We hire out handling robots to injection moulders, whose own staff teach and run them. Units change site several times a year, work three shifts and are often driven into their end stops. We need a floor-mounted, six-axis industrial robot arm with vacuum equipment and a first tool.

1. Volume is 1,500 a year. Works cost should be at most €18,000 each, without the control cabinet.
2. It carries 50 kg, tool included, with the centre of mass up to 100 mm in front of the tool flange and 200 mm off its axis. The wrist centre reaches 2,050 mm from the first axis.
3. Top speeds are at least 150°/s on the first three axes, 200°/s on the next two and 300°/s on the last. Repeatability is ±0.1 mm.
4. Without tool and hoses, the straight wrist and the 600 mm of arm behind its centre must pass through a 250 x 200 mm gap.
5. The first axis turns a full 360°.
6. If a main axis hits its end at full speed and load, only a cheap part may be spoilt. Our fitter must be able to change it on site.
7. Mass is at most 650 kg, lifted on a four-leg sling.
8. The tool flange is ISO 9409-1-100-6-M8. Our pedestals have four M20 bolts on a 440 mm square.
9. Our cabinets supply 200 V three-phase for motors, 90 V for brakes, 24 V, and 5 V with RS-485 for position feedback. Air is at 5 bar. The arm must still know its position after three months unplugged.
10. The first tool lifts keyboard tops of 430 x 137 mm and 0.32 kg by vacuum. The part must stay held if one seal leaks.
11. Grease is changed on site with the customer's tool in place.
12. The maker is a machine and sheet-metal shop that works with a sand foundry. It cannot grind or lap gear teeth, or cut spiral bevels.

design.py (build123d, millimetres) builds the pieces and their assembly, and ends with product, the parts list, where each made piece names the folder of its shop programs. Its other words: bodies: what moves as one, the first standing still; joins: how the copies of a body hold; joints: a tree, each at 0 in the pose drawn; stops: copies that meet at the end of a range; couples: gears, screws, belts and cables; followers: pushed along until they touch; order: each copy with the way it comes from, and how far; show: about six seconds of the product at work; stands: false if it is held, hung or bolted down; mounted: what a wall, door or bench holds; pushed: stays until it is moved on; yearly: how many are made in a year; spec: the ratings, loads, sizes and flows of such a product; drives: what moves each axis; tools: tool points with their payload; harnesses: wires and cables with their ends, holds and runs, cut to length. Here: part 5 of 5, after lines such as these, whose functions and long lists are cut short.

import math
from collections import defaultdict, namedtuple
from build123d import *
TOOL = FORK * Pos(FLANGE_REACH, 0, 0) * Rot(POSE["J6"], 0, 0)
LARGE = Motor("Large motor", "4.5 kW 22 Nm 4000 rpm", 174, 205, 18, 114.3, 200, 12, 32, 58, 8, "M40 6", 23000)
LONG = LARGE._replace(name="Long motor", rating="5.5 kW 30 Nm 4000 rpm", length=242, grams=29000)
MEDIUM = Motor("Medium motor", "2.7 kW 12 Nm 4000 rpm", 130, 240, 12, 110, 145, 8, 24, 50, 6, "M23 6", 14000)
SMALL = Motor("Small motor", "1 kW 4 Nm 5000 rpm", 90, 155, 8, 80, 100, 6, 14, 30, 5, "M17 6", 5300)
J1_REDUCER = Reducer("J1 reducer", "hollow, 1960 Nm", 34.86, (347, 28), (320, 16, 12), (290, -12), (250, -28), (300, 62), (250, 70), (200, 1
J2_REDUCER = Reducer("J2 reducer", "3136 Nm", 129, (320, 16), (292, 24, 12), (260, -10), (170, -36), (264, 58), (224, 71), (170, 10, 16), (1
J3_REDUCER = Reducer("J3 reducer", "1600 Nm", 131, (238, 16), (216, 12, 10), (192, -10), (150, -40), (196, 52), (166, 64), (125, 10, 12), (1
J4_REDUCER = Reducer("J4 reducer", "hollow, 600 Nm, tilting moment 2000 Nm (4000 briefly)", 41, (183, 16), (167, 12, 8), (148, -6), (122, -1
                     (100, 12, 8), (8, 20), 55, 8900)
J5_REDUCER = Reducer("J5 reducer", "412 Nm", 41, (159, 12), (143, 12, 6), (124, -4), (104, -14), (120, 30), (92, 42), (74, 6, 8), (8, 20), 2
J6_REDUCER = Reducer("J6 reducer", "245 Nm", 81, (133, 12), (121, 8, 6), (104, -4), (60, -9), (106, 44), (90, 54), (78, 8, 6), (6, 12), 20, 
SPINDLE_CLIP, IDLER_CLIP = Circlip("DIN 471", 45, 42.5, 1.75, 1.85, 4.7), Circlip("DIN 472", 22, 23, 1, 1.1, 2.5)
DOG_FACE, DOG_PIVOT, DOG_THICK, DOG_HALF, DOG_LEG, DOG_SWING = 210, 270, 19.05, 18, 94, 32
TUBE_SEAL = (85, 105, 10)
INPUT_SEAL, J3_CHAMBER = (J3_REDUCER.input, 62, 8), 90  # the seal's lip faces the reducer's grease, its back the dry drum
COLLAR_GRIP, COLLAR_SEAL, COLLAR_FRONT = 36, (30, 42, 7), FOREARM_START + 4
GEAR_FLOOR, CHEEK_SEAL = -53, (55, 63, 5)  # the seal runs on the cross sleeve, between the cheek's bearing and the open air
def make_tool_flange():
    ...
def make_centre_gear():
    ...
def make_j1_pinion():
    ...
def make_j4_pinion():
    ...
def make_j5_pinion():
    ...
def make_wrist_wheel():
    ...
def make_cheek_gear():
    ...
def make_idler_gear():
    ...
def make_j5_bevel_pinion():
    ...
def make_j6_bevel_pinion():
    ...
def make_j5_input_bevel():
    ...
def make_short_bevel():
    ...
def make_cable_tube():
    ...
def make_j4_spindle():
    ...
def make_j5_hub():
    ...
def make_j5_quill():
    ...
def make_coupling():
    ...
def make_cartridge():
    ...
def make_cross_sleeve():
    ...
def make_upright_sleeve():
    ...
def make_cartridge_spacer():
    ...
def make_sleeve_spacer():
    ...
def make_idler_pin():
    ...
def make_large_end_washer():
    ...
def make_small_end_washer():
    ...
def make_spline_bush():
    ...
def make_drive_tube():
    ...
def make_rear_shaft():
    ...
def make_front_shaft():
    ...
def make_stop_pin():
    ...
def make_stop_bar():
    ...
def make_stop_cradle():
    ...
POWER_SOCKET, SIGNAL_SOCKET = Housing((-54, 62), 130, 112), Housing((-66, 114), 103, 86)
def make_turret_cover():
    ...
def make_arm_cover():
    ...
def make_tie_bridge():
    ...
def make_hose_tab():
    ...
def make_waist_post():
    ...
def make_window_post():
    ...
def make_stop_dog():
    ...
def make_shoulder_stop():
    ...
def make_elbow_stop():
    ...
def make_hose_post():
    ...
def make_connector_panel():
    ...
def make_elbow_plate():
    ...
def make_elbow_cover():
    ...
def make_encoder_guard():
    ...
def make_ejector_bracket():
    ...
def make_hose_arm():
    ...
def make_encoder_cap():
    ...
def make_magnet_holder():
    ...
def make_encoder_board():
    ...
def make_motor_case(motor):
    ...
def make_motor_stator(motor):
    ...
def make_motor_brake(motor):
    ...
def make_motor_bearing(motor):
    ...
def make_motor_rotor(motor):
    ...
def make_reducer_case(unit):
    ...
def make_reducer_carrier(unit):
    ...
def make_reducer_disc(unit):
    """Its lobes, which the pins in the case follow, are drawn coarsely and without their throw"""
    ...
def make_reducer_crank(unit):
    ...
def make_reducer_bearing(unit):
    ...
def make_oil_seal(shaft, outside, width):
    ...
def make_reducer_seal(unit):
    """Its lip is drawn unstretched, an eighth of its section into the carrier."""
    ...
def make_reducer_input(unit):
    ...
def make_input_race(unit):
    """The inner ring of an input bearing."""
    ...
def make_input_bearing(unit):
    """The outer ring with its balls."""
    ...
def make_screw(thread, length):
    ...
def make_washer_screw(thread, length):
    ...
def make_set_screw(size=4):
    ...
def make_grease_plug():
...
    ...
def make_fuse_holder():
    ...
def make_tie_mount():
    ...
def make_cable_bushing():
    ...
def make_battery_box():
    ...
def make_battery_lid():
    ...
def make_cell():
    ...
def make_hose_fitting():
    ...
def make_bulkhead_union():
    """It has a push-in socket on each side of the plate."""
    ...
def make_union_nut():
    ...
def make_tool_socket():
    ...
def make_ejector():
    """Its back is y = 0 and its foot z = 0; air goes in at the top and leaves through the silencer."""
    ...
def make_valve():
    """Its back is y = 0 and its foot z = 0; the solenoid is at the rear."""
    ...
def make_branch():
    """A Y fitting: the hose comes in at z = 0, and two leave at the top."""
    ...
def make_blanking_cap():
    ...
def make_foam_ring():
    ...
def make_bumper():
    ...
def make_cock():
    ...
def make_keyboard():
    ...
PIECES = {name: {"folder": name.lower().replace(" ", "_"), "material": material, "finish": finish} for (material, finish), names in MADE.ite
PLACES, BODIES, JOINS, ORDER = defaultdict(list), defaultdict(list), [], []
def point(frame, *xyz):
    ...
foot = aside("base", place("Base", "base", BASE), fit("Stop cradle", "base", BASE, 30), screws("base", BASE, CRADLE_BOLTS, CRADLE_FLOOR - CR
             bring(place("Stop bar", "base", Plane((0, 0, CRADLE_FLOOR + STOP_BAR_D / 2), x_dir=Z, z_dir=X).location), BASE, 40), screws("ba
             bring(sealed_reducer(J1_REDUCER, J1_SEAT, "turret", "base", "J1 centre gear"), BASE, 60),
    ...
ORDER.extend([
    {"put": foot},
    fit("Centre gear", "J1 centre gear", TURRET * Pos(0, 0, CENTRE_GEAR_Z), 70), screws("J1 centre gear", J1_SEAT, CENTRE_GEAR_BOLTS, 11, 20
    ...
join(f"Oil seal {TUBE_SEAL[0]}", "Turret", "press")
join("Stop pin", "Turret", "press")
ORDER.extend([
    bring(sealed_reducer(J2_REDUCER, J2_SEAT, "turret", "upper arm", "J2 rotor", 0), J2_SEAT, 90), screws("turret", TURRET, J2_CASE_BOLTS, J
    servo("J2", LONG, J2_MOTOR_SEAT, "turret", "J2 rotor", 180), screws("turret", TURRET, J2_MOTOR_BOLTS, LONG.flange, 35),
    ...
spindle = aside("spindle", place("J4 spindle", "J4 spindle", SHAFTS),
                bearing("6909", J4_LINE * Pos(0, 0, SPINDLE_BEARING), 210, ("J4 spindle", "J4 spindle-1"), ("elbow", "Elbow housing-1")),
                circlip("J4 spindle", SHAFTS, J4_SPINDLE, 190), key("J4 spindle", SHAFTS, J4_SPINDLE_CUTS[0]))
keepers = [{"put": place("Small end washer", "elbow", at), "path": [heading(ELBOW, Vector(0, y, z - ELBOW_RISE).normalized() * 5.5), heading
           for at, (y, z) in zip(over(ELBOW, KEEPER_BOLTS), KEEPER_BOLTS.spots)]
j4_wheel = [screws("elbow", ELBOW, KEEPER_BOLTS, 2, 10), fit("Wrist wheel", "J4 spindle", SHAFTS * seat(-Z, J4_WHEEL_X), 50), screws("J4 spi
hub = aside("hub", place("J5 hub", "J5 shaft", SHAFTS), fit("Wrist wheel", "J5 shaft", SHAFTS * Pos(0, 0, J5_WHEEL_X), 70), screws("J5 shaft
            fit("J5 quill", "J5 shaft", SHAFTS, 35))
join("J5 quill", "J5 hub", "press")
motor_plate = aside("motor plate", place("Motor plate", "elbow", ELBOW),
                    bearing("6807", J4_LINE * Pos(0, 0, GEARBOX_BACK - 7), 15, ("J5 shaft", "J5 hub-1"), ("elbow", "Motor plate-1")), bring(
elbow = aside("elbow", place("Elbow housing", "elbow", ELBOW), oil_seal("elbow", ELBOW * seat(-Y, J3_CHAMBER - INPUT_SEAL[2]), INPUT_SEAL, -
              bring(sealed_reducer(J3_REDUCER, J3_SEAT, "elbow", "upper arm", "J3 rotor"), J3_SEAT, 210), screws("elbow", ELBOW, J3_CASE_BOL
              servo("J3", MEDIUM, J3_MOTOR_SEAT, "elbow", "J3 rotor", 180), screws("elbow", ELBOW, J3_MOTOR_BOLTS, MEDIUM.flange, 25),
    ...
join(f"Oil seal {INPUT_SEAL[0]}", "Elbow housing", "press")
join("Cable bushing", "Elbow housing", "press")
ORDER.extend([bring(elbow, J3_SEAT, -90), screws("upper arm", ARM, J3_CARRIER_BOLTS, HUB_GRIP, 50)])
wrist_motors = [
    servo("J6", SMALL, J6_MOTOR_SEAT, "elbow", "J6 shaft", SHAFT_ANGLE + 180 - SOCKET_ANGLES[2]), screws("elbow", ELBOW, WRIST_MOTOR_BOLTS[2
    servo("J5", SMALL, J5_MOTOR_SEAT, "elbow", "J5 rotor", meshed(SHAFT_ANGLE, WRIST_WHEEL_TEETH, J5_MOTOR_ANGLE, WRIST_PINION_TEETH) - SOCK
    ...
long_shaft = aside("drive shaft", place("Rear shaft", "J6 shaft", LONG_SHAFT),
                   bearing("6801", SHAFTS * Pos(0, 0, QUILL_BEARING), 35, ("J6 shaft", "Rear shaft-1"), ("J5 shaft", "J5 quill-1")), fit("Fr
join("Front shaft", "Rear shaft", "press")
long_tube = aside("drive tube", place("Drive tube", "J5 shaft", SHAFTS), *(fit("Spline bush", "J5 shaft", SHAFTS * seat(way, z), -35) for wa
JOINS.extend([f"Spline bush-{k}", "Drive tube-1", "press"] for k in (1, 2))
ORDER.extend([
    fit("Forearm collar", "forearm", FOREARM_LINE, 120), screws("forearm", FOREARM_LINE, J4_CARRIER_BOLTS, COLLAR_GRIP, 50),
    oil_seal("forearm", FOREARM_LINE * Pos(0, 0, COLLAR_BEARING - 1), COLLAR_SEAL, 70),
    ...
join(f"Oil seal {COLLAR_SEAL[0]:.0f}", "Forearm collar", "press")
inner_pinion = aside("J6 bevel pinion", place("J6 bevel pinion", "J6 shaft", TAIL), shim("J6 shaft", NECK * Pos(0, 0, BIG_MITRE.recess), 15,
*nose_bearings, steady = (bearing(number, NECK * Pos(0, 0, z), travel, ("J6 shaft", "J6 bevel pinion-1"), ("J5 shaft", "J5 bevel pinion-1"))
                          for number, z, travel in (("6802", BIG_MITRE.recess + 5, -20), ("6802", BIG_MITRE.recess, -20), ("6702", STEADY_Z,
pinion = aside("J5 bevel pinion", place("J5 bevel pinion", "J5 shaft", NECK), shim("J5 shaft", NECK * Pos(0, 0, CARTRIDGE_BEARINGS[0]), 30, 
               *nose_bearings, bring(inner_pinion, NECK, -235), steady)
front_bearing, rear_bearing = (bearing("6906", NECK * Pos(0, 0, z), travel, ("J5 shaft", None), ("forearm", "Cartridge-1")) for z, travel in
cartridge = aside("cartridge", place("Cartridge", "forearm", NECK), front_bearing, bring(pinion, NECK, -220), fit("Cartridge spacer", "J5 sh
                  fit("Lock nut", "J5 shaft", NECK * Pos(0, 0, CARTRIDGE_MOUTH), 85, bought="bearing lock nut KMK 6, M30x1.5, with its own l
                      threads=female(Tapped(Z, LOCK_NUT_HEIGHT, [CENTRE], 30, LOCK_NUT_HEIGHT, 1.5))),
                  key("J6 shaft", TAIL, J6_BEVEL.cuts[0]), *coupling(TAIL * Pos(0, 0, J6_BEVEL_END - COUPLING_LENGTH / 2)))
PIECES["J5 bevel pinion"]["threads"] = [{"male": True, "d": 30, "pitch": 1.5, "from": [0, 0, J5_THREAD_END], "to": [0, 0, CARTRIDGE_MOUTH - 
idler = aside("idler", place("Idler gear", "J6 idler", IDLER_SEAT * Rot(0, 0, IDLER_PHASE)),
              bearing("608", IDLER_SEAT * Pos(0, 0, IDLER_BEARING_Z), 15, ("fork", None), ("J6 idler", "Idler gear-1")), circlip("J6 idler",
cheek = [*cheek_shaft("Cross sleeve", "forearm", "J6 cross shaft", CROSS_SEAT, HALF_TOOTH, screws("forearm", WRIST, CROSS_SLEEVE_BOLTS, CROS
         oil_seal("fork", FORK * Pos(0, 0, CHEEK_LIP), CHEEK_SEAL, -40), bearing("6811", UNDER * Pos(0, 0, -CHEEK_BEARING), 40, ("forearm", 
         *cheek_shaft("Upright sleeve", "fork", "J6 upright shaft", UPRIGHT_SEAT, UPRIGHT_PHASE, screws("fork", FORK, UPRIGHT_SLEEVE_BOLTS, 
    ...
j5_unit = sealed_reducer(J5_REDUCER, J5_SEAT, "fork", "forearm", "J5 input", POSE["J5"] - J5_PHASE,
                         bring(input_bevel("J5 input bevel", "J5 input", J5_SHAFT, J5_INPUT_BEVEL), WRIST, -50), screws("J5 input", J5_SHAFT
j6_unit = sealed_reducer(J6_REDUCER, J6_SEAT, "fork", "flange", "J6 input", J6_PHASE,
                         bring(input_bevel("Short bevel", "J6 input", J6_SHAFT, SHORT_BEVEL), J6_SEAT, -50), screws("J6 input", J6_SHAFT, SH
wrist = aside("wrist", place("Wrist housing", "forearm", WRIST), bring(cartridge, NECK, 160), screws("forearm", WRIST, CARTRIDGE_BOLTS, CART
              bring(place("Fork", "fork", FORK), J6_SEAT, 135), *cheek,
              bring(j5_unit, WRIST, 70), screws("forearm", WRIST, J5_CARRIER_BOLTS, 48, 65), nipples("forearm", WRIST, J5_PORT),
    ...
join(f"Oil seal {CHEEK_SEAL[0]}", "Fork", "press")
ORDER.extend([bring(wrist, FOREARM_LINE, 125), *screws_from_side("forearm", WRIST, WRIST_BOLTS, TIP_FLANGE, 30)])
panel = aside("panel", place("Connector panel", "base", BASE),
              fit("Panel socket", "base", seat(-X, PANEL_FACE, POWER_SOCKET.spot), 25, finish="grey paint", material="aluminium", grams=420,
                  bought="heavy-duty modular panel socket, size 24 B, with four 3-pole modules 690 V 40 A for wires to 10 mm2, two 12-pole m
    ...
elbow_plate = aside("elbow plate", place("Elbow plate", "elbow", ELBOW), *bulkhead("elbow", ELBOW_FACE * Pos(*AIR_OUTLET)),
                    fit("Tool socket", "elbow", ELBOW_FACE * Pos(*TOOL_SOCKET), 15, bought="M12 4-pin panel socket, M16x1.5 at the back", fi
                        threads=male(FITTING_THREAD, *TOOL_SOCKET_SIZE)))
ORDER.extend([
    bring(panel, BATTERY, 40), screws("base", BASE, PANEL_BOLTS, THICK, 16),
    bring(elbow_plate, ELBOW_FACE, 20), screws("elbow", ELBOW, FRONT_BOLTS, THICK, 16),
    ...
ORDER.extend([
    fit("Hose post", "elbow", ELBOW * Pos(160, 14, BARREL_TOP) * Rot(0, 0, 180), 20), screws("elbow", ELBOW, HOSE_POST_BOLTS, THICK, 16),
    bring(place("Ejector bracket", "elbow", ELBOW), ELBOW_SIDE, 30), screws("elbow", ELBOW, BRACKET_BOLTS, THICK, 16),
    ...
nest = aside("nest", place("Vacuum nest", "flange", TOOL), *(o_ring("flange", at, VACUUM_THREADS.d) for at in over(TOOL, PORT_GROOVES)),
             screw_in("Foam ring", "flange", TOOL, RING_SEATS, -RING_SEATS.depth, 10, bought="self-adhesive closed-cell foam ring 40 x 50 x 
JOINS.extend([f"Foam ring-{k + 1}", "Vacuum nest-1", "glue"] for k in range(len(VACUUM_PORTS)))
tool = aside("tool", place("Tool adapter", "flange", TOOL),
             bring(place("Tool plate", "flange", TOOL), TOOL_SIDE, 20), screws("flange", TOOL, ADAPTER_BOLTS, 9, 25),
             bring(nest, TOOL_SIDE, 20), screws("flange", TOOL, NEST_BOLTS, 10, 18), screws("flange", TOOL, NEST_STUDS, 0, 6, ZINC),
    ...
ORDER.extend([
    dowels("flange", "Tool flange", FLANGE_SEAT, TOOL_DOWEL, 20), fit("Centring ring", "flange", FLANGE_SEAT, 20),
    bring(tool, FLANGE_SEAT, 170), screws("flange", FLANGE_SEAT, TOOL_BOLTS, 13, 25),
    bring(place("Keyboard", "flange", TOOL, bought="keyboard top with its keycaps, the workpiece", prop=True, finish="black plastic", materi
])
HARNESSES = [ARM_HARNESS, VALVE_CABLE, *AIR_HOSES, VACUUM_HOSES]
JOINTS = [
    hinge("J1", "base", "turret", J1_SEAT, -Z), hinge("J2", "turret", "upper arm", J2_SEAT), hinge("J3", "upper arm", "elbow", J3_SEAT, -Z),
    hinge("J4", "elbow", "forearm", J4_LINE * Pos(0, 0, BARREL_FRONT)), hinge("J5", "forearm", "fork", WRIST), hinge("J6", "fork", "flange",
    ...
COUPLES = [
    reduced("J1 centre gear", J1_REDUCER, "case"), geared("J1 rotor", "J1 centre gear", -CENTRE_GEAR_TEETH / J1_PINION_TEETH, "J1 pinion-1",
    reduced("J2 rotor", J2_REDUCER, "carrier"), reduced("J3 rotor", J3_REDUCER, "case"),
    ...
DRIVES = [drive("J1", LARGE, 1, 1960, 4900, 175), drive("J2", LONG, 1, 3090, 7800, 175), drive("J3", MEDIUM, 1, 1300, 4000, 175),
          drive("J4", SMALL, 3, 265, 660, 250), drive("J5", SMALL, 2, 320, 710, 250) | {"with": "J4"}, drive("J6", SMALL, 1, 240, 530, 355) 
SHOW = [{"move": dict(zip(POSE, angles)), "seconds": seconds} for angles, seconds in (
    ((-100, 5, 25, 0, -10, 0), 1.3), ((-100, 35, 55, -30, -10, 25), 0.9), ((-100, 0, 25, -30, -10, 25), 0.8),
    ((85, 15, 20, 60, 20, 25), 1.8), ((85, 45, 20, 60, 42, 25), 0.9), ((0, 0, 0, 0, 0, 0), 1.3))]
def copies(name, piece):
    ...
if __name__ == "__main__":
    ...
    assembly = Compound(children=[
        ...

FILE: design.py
        *copies("Hose arm", make_hose_arm()),  # Hose arm
        *copies("Ejector bracket", make_ejector_bracket()),  # Ejector bracket
        *copies("Centre gear", make_centre_gear()),  # Centre gear
        *copies("J1 pinion", make_j1_pinion()),  # J1 pinion
        *copies("J4 pinion", make_j4_pinion()),  # J4 pinion
        *copies("J5 pinion", make_j5_pinion()),  # J5 pinion
        *copies("Wrist wheel", make_wrist_wheel()),  # Wrist wheel
        *copies("Cheek gear", make_cheek_gear()),  # Cheek gear
        *copies("Idler gear", make_idler_gear()),  # Idler gear
        *copies("J5 bevel pinion", make_j5_bevel_pinion()),  # J5 bevel pinion
        *copies("J6 bevel pinion", make_j6_bevel_pinion()),  # J6 bevel pinion
        *copies("J5 input bevel", make_j5_input_bevel()),  # J5 input bevel
        *copies("Short bevel", make_short_bevel()),  # Short bevel
        *copies("Cable tube", make_cable_tube()),  # Cable tube
        *copies("J4 spindle", make_j4_spindle()),  # J4 spindle
        *copies("J5 hub", make_j5_hub()),  # J5 hub
        *copies("Coupling", make_coupling()),  # Coupling
        *copies("Cartridge", make_cartridge()),  # Cartridge
        *copies("Cross sleeve", make_cross_sleeve()),  # Cross sleeve
        *copies("Upright sleeve", make_upright_sleeve()),  # Upright sleeve
        *copies("Idler pin", make_idler_pin()),  # Idler pin
        *copies("Cartridge spacer", make_cartridge_spacer()),  # Cartridge spacer
        *copies("Sleeve spacer", make_sleeve_spacer()),  # Sleeve spacer
        *copies("Large end washer", make_large_end_washer()),  # Large end washer
        *copies("Small end washer", make_small_end_washer()),  # Small end washer
        *copies("J5 quill", make_j5_quill()),  # J5 quill
        *copies("Drive tube", make_drive_tube()),  # Drive tube
        *copies("Spline bush", make_spline_bush()),  # Spline bush
        *copies("Rear shaft", make_rear_shaft()),  # Rear shaft
        *copies("Front shaft", make_front_shaft()),  # Front shaft
        *copies("Tool flange", make_tool_flange()),  # Tool flange
        *copies("Stop cradle", make_stop_cradle()),  # Stop cradle
        *copies("Stop pin", make_stop_pin()),  # Stop pin
        *copies("Magnet holder", make_magnet_holder()),  # Magnet holder
        *copies("Turret cover", make_turret_cover()),  # Turret cover
        *copies("Arm cover", make_arm_cover()),  # Arm cover
        *copies("Elbow cover", make_elbow_cover()),  # Elbow cover
        *copies("Elbow plate", make_elbow_plate()),  # Elbow plate
        *copies("Encoder guard", make_encoder_guard()),  # Encoder guard
        *copies("Connector panel", make_connector_panel()),  # Connector panel
        *copies("Waist post", make_waist_post()),  # Waist post
        *copies("Window post", make_window_post()),  # Window post
        *copies("Hose post", make_hose_post()),  # Hose post
        *copies("Hose tab", make_hose_tab()),  # Hose tab
        *copies("Stop bar", make_stop_bar()),  # Stop bar
        *copies("Tie bridge", make_tie_bridge()),  # Tie bridge
        *copies("Stop dog", make_stop_dog()),  # Stop dog
        *copies("Shoulder stop", make_shoulder_stop()),  # Shoulder stop
        *copies("Elbow stop", make_elbow_stop()),  # Elbow stop
        *copies("Encoder cap", make_encoder_cap()),  # Encoder cap
        *copies("Encoder board", make_encoder_board()),  # Encoder board
        *copies("Screw M10x30", make_screw(10, 30)),  # Screw M10x30
        *copies("Screw M6x30", make_screw(6, 30)),  # Screw M6x30
        *copies("J1 reducer input race", make_input_race(J1_REDUCER)),  # J1 reducer input race
        *copies("J1 reducer input bearing", make_input_bearing(J1_REDUCER)),  # J1 reducer input bearing
        *copies("J1 reducer case", make_reducer_case(J1_REDUCER)),  # J1 reducer case
        *copies("J1 reducer bearing", make_reducer_bearing(J1_REDUCER)),  # J1 reducer bearing
        *copies("J1 reducer seal", make_reducer_seal(J1_REDUCER)),  # J1 reducer seal
        *copies("J1 reducer carrier", make_reducer_carrier(J1_REDUCER)),  # J1 reducer carrier
        *copies("J1 reducer disc", make_reducer_disc(J1_REDUCER)),  # J1 reducer disc
        *copies("J1 reducer crank", make_reducer_crank(J1_REDUCER)),  # J1 reducer crank
        *copies("J1 reducer input", make_reducer_input(J1_REDUCER)),  # J1 reducer input
        *copies("O-ring 293", make_o_ring(293)),  # O-ring 293
        *copies("O-ring 130", make_o_ring(130)),  # O-ring 130
        *copies("Diamond pin 10x24", make_diamond_pin(10, 24)),  # Diamond pin 10x24
        *copies("Screw M12x50", make_screw(12, 50)),  # Screw M12x50
        *copies("O-ring 100", make_o_ring(100)),  # O-ring 100
        *copies("Screw M6x20", make_screw(6, 20)),  # Screw M6x20
        *copies("Clamp body", make_clamp_body()),  # Clamp body
        *copies("Clamp plate", make_clamp_plate()),  # Clamp plate
        *copies("Screw M6x55", make_screw(6, 55)),  # Screw M6x55
        *copies("Drain plug", make_drain_plug()),  # Drain plug
        *copies("Eyebolt", make_eyebolt()),  # Eyebolt
        *copies("Screw M8x20", make_screw(8, 20)),  # Screw M8x20
        *copies("Washer screw M12x110", make_washer_screw(12, 110)),  # Washer screw M12x110
        *copies("Oil seal 85", make_oil_seal(*TUBE_SEAL)),  # Oil seal 85
        *copies("Grease nipple", make_grease_nipple()),  # Grease nipple
        *copies("Screw M5x16", make_screw(5, 16)),  # Screw M5x16
        *copies("Large motor case", make_motor_case(LARGE)),  # Large motor case
        *copies("Large motor stator", make_motor_stator(LARGE)),  # Large motor stator
        *copies("Large motor brake", make_motor_brake(LARGE)),  # Large motor brake
        *copies("Large motor bearing", make_motor_bearing(LARGE)),  # Large motor bearing
        *copies("Large motor rotor", make_motor_rotor(LARGE)),  # Large motor rotor
        *copies("Encoder socket", make_encoder_socket()),  # Encoder socket
        *copies("Encoder magnet", make_encoder_magnet()),  # Encoder magnet
        *copies("Screw M3x8", make_screw(3, 8)),  # Screw M3x8
        *copies("O-ring 117", make_o_ring(117)),  # O-ring 117
        *copies("Screw M12x35", make_screw(12, 35)),  # Screw M12x35
        *copies("J2 reducer case", make_reducer_case(J2_REDUCER)),  # J2 reducer case
        *copies("J2 reducer bearing", make_reducer_bearing(J2_REDUCER)),  # J2 reducer bearing
        *copies("J2 reducer seal", make_reducer_seal(J2_REDUCER)),  # J2 reducer seal
        *copies("J2 reducer carrier", make_reducer_carrier(J2_REDUCER)),  # J2 reducer carrier
        *copies("J2 reducer disc", make_reducer_disc(J2_REDUCER)),  # J2 reducer disc
        *copies("J2 reducer crank", make_reducer_crank(J2_REDUCER)),  # J2 reducer crank
        *copies("J2 reducer input", make_reducer_input(J2_REDUCER)),  # J2 reducer input
        *copies("O-ring 263", make_o_ring(263)),  # O-ring 263
        *copies("O-ring 58", make_o_ring(58)),  # O-ring 58
        *copies("Screw M12x40", make_screw(12, 40)),  # Screw M12x40
        *copies("Long motor case", make_motor_case(LONG)),  # Long motor case
        *copies("Long motor stator", make_motor_stator(LONG)),  # Long motor stator
        *copies("Long motor brake", make_motor_brake(LONG)),  # Long motor brake
        *copies("Long motor bearing", make_motor_bearing(LONG)),  # Long motor bearing
        *copies("Long motor rotor", make_motor_rotor(LONG)),  # Long motor rotor
        *copies("Screw M8x50", make_screw(8, 50)),  # Screw M8x50
        *copies("Screw M5x20", make_screw(5, 20)),  # Screw M5x20
        *copies("Screw M16x55", make_screw(16, 55)),  # Screw M16x55
        *copies("Grease plug", make_grease_plug()),  # Grease plug
        *copies("Screw M8x10", make_screw(8, 10)),  # Screw M8x10
        *copies("Bearing 6909 inner", make_inner_ring("6909")),  # Bearing 6909 inner
        *copies("Bearing 6909 outer", make_outer_ring("6909")),  # Bearing 6909 outer
        *copies("Circlip 45", make_circlip(SPINDLE_CLIP)),  # Circlip 45
        *copies("Key 5x20", make_key(5, 20)),  # Key 5x20
        *copies("Screw M5x10", make_screw(5, 10)),  # Screw M5x10
        *copies("Screw M5x12", make_screw(5, 12)),  # Screw M5x12
        *copies("Bearing 6807 inner", make_inner_ring("6807")),  # Bearing 6807 inner
        *copies("Bearing 6807 outer", make_outer_ring("6807")),  # Bearing 6807 outer
        *copies("Oil seal 38", make_oil_seal(*INPUT_SEAL)),  # Oil seal 38
        *copies("J3 reducer case", make_reducer_case(J3_REDUCER)),  # J3 reducer case
        *copies("J3 reducer bearing", make_reducer_bearing(J3_REDUCER)),  # J3 reducer bearing
        *copies("J3 reducer seal", make_reducer_seal(J3_REDUCER)),  # J3 reducer seal
        *copies("J3 reducer carrier", make_reducer_carrier(J3_REDUCER)),  # J3 reducer carrier
        *copies("J3 reducer disc", make_reducer_disc(J3_REDUCER)),  # J3 reducer disc
        *copies("J3 reducer crank", make_reducer_crank(J3_REDUCER)),  # J3 reducer crank
        *copies("J3 reducer input", make_reducer_input(J3_REDUCER)),  # J3 reducer input
        *copies("O-ring 195", make_o_ring(195)),  # O-ring 195
        *copies("O-ring 46", make_o_ring(46)),  # O-ring 46
        *copies("Screw M10x35", make_screw(10, 35)),  # Screw M10x35
        *copies("Medium motor case", make_motor_case(MEDIUM)),  # Medium motor case
        *copies("Medium motor stator", make_motor_stator(MEDIUM)),  # Medium motor stator
        *copies("Medium motor brake", make_motor_brake(MEDIUM)),  # Medium motor brake
        *copies("Medium motor bearing", make_motor_bearing(MEDIUM)),  # Medium motor bearing
        *copies("Medium motor rotor", make_motor_rotor(MEDIUM)),  # Medium motor rotor
        *copies("O-ring 113", make_o_ring(113)),  # O-ring 113
        *copies("Screw M8x25", make_screw(8, 25)),  # Screw M8x25
        *copies("Washer screw M6x200", make_washer_screw(6, 200)),  # Washer screw M6x200
        *copies("Tie mount", make_tie_mount()),  # Tie mount
        *copies("Cable bushing", make_cable_bushing()),  # Cable bushing
        *copies("J4 reducer input race", make_input_race(J4_REDUCER)),  # J4 reducer input race
        *copies("J4 reducer input bearing", make_input_bearing(J4_REDUCER)),  # J4 reducer input bearing
        *copies("J4 reducer case", make_reducer_case(J4_REDUCER)),  # J4 reducer case
        *copies("J4 reducer bearing", make_reducer_bearing(J4_REDUCER)),  # J4 reducer bearing
        *copies("J4 reducer seal", make_reducer_seal(J4_REDUCER)),  # J4 reducer seal
        *copies("J4 reducer carrier", make_reducer_carrier(J4_REDUCER)),  # J4 reducer carrier
        *copies("J4 reducer disc", make_reducer_disc(J4_REDUCER)),  # J4 reducer disc
        *copies("J4 reducer crank", make_reducer_crank(J4_REDUCER)),  # J4 reducer crank
        *copies("J4 reducer input", make_reducer_input(J4_REDUCER)),  # J4 reducer input
        *copies("O-ring 151", make_o_ring(151)),  # O-ring 151
        *copies("O-ring 77", make_o_ring(77)),  # O-ring 77
        *copies("Dowel 8x20", make_dowel(8, 20)),  # Dowel 8x20
        *copies("Diamond pin 8x20", make_diamond_pin(8, 20)),  # Diamond pin 8x20
        *copies("Screw M8x30", make_screw(8, 30)),  # Screw M8x30
        *copies("Dowel 6x20", make_dowel(6, 20)),  # Dowel 6x20
        *copies("Diamond pin 6x20", make_diamond_pin(6, 20)),  # Diamond pin 6x20
        *copies("Screw M8x35", make_screw(8, 35)),  # Screw M8x35
        *copies("Small motor case", make_motor_case(SMALL)),  # Small motor case
        *copies("Small motor stator", make_motor_stator(SMALL)),  # Small motor stator
        *copies("Small motor brake", make_motor_brake(SMALL)),  # Small motor brake
        *copies("Small motor bearing", make_motor_bearing(SMALL)),  # Small motor bearing
        *copies("Small motor rotor", make_motor_rotor(SMALL)),  # Small motor rotor
        *copies("O-ring 83", make_o_ring(83)),  # O-ring 83
        *copies("Set screw", make_set_screw()),  # Set screw
        *copies("Bearing 6801 inner", make_inner_ring("6801")),  # Bearing 6801 inner
        *copies("Bearing 6801 outer", make_outer_ring("6801")),  # Bearing 6801 outer
        *copies("Oil seal 30", make_oil_seal(*COLLAR_SEAL)),  # Oil seal 30
        *copies("Bearing 6906 inner", make_inner_ring("6906")),  # Bearing 6906 inner
        *copies("Bearing 6906 outer", make_outer_ring("6906")),  # Bearing 6906 outer
        *copies("Washer screw M8x40", make_washer_screw(8, 40)),  # Washer screw M8x40
        *copies("Screw M5x8", make_screw(5, 8)),  # Screw M5x8
        *copies("Shim 15", make_shim(15)),  # Shim 15
        *copies("Bearing 6802 inner", make_inner_ring("6802")),  # Bearing 6802 inner
        *copies("Bearing 6802 outer", make_outer_ring("6802")),  # Bearing 6802 outer
        *copies("Bearing 6702 inner", make_inner_ring("6702")),  # Bearing 6702 inner
        *copies("Bearing 6702 outer", make_outer_ring("6702")),  # Bearing 6702 outer
        *copies("Shim 30", make_shim(30)),  # Shim 30
        *copies("Lock nut", make_lock_nut()),  # Lock nut
        *copies("Bearing 608 inner", make_inner_ring("608")),  # Bearing 608 inner
        *copies("Bearing 608 outer", make_outer_ring("608")),  # Bearing 608 outer
        *copies("Circlip 22", make_circlip(IDLER_CLIP)),  # Circlip 22
        *copies("Screw M4x16", make_screw(4, 16)),  # Screw M4x16
        *copies("Shim 12", make_shim(12)),  # Shim 12
        *copies("Bearing 6901 inner", make_inner_ring("6901")),  # Bearing 6901 inner
        *copies("Bearing 6901 outer", make_outer_ring("6901")),  # Bearing 6901 outer
        *copies("Key 4x12", make_key(4, 12)),  # Key 4x12
        *copies("Oil seal 55", make_oil_seal(*CHEEK_SEAL)),  # Oil seal 55
        *copies("Bearing 6811 inner", make_inner_ring("6811")),  # Bearing 6811 inner
        *copies("Bearing 6811 outer", make_outer_ring("6811")),  # Bearing 6811 outer
        *copies("Screw M4x12", make_screw(4, 12)),  # Screw M4x12
        *copies("Wide washer", make_wide_washer()),  # Wide washer
        *copies("Screw M4x25", make_screw(4, 25)),  # Screw M4x25
        *copies("Screw M4x14", make_screw(4, 14)),  # Screw M4x14
        *copies("Shim 14", make_shim(14)),  # Shim 14
        *copies("J5 reducer input race", make_input_race(J5_REDUCER)),  # J5 reducer input race
        *copies("J5 reducer input bearing", make_input_bearing(J5_REDUCER)),  # J5 reducer input bearing
        *copies("J5 reducer case", make_reducer_case(J5_REDUCER)),  # J5 reducer case
        *copies("J5 reducer bearing", make_reducer_bearing(J5_REDUCER)),  # J5 reducer bearing
        *copies("J5 reducer seal", make_reducer_seal(J5_REDUCER)),  # J5 reducer seal
        *copies("J5 reducer carrier", make_reducer_carrier(J5_REDUCER)),  # J5 reducer carrier
        *copies("J5 reducer disc", make_reducer_disc(J5_REDUCER)),  # J5 reducer disc
        *copies("J5 reducer crank", make_reducer_crank(J5_REDUCER)),  # J5 reducer crank
        *copies("J5 reducer input", make_reducer_input(J5_REDUCER)),  # J5 reducer input
        *copies("O-ring 127", make_o_ring(127)),  # O-ring 127
        *copies("O-ring 85", make_o_ring(85)),  # O-ring 85
        *copies("J6 reducer input race", make_input_race(J6_REDUCER)),  # J6 reducer input race
        *copies("J6 reducer input bearing", make_input_bearing(J6_REDUCER)),  # J6 reducer input bearing
        *copies("J6 reducer case", make_reducer_case(J6_REDUCER)),  # J6 reducer case
        *copies("J6 reducer bearing", make_reducer_bearing(J6_REDUCER)),  # J6 reducer bearing
        *copies("J6 reducer seal", make_reducer_seal(J6_REDUCER)),  # J6 reducer seal
        *copies("J6 reducer carrier", make_reducer_carrier(J6_REDUCER)),  # J6 reducer carrier
        *copies("J6 reducer disc", make_reducer_disc(J6_REDUCER)),  # J6 reducer disc
        *copies("J6 reducer crank", make_reducer_crank(J6_REDUCER)),  # J6 reducer crank
        *copies("J6 reducer input", make_reducer_input(J6_REDUCER)),  # J6 reducer input
        *copies("O-ring 107", make_o_ring(107)),  # O-ring 107
        *copies("O-ring 57", make_o_ring(57)),  # O-ring 57
        *copies("Diamond pin 6x12", make_diamond_pin(6, 12)),  # Diamond pin 6x12
        *copies("Screw M8x65", make_screw(8, 65)),  # Screw M8x65
        *copies("Screw M6x25", make_screw(6, 25)),  # Screw M6x25
        *copies("Screw M6x16", make_screw(6, 16)),  # Screw M6x16
        *copies("Washer screw M6x30", make_washer_screw(6, 30)),  # Washer screw M6x30
        *copies("Panel socket", make_panel_socket(POWER_SOCKET)),  # Panel socket
        *copies("Signal socket", make_panel_socket(SIGNAL_SOCKET)),  # Signal socket
        *copies("Screw M4x8", make_screw(4, 8)),  # Screw M4x8
        *copies("Bulkhead union", make_bulkhead_union()),  # Bulkhead union
        *copies("Union nut", make_union_nut()),  # Union nut
        *copies("Earth nut", make_earth_nut()),  # Earth nut
        *copies("Fuse holder", make_fuse_holder()),  # Fuse holder
        *copies("Battery box", make_battery_box()),  # Battery box
        *copies("Cell", make_cell()),  # Cell
        *copies("Battery lid", make_battery_lid()),  # Battery lid
        *copies("Tool socket", make_tool_socket()),  # Tool socket
        *copies("Blanking cap", make_blanking_cap()),  # Blanking cap
        *copies("Screw M6x10", make_screw(6, 10)),  # Screw M6x10
        *copies("Screw M6x12", make_screw(6, 12)),  # Screw M6x12
        *copies("Ejector", make_ejector()),  # Ejector
        *copies("Screw M5x50", make_screw(5, 50)),  # Screw M5x50
        *copies("Hose fitting", make_hose_fitting()),  # Hose fitting
        *copies("Valve", make_valve()),  # Valve
        *copies("Screw M4x50", make_screw(4, 50)),  # Screw M4x50
        *copies("Branch", make_branch()),  # Branch
        *copies("O-ring 15", make_o_ring(15)),  # O-ring 15
        *copies("Foam ring", make_foam_ring()),  # Foam ring
        *copies("Screw M6x18", make_screw(6, 18)),  # Screw M6x18
        *copies("Screw M3x6", make_screw(3, 6)),  # Screw M3x6
        *copies("Bumper", make_bumper()),  # Bumper
        *copies("Cock", make_cock()),  # Cock
        *copies("Screw M6x14", make_screw(6, 14)),  # Screw M6x14
        *copies("Keyboard", make_keyboard()),  # Keyboard
    ])

product = {
    "name": "Six-axis industrial robot, 50 kg payload, with a vacuum tool for keyboards",
    "yearly": 1500,
    "pieces": PIECES,
    "bodies": BODIES,
    "joins": JOINS,
    "joints": JOINTS,
    "stops": [{"joint": "dog", "at": side * DOG_SWING, "between": ["Stop dog-1", "Turret-1"]} for side in (-1, 1)],
    "followers": [{"joint": "dog", "between": ["Stop dog-1", "Stop bar-1"], "pushed": True}],
    "couples": COUPLES,
    "drives": DRIVES,
    "tools": [{"on": "Tool flange-1", "at": point(TOOL, 0, 0, 0), "payload_kg": 50}],
    "harnesses": HARNESSES,
    "order": ORDER,
    "show": SHOW,
    "stands": False,
    "mounted": ["Base-1"],
    "spec": {"grams": 573000, "volts": 200, "mates": [["Tool flange-1", "PCD 100"]],
             "flows": [{"of": "air", "bar": 5, "in": point(PLACES["Bulkhead union"][0], 0, 0, 15), "out": point(PLACES["Bulkhead union"][1], 0, 0, 15), "bore": 5}]},
}
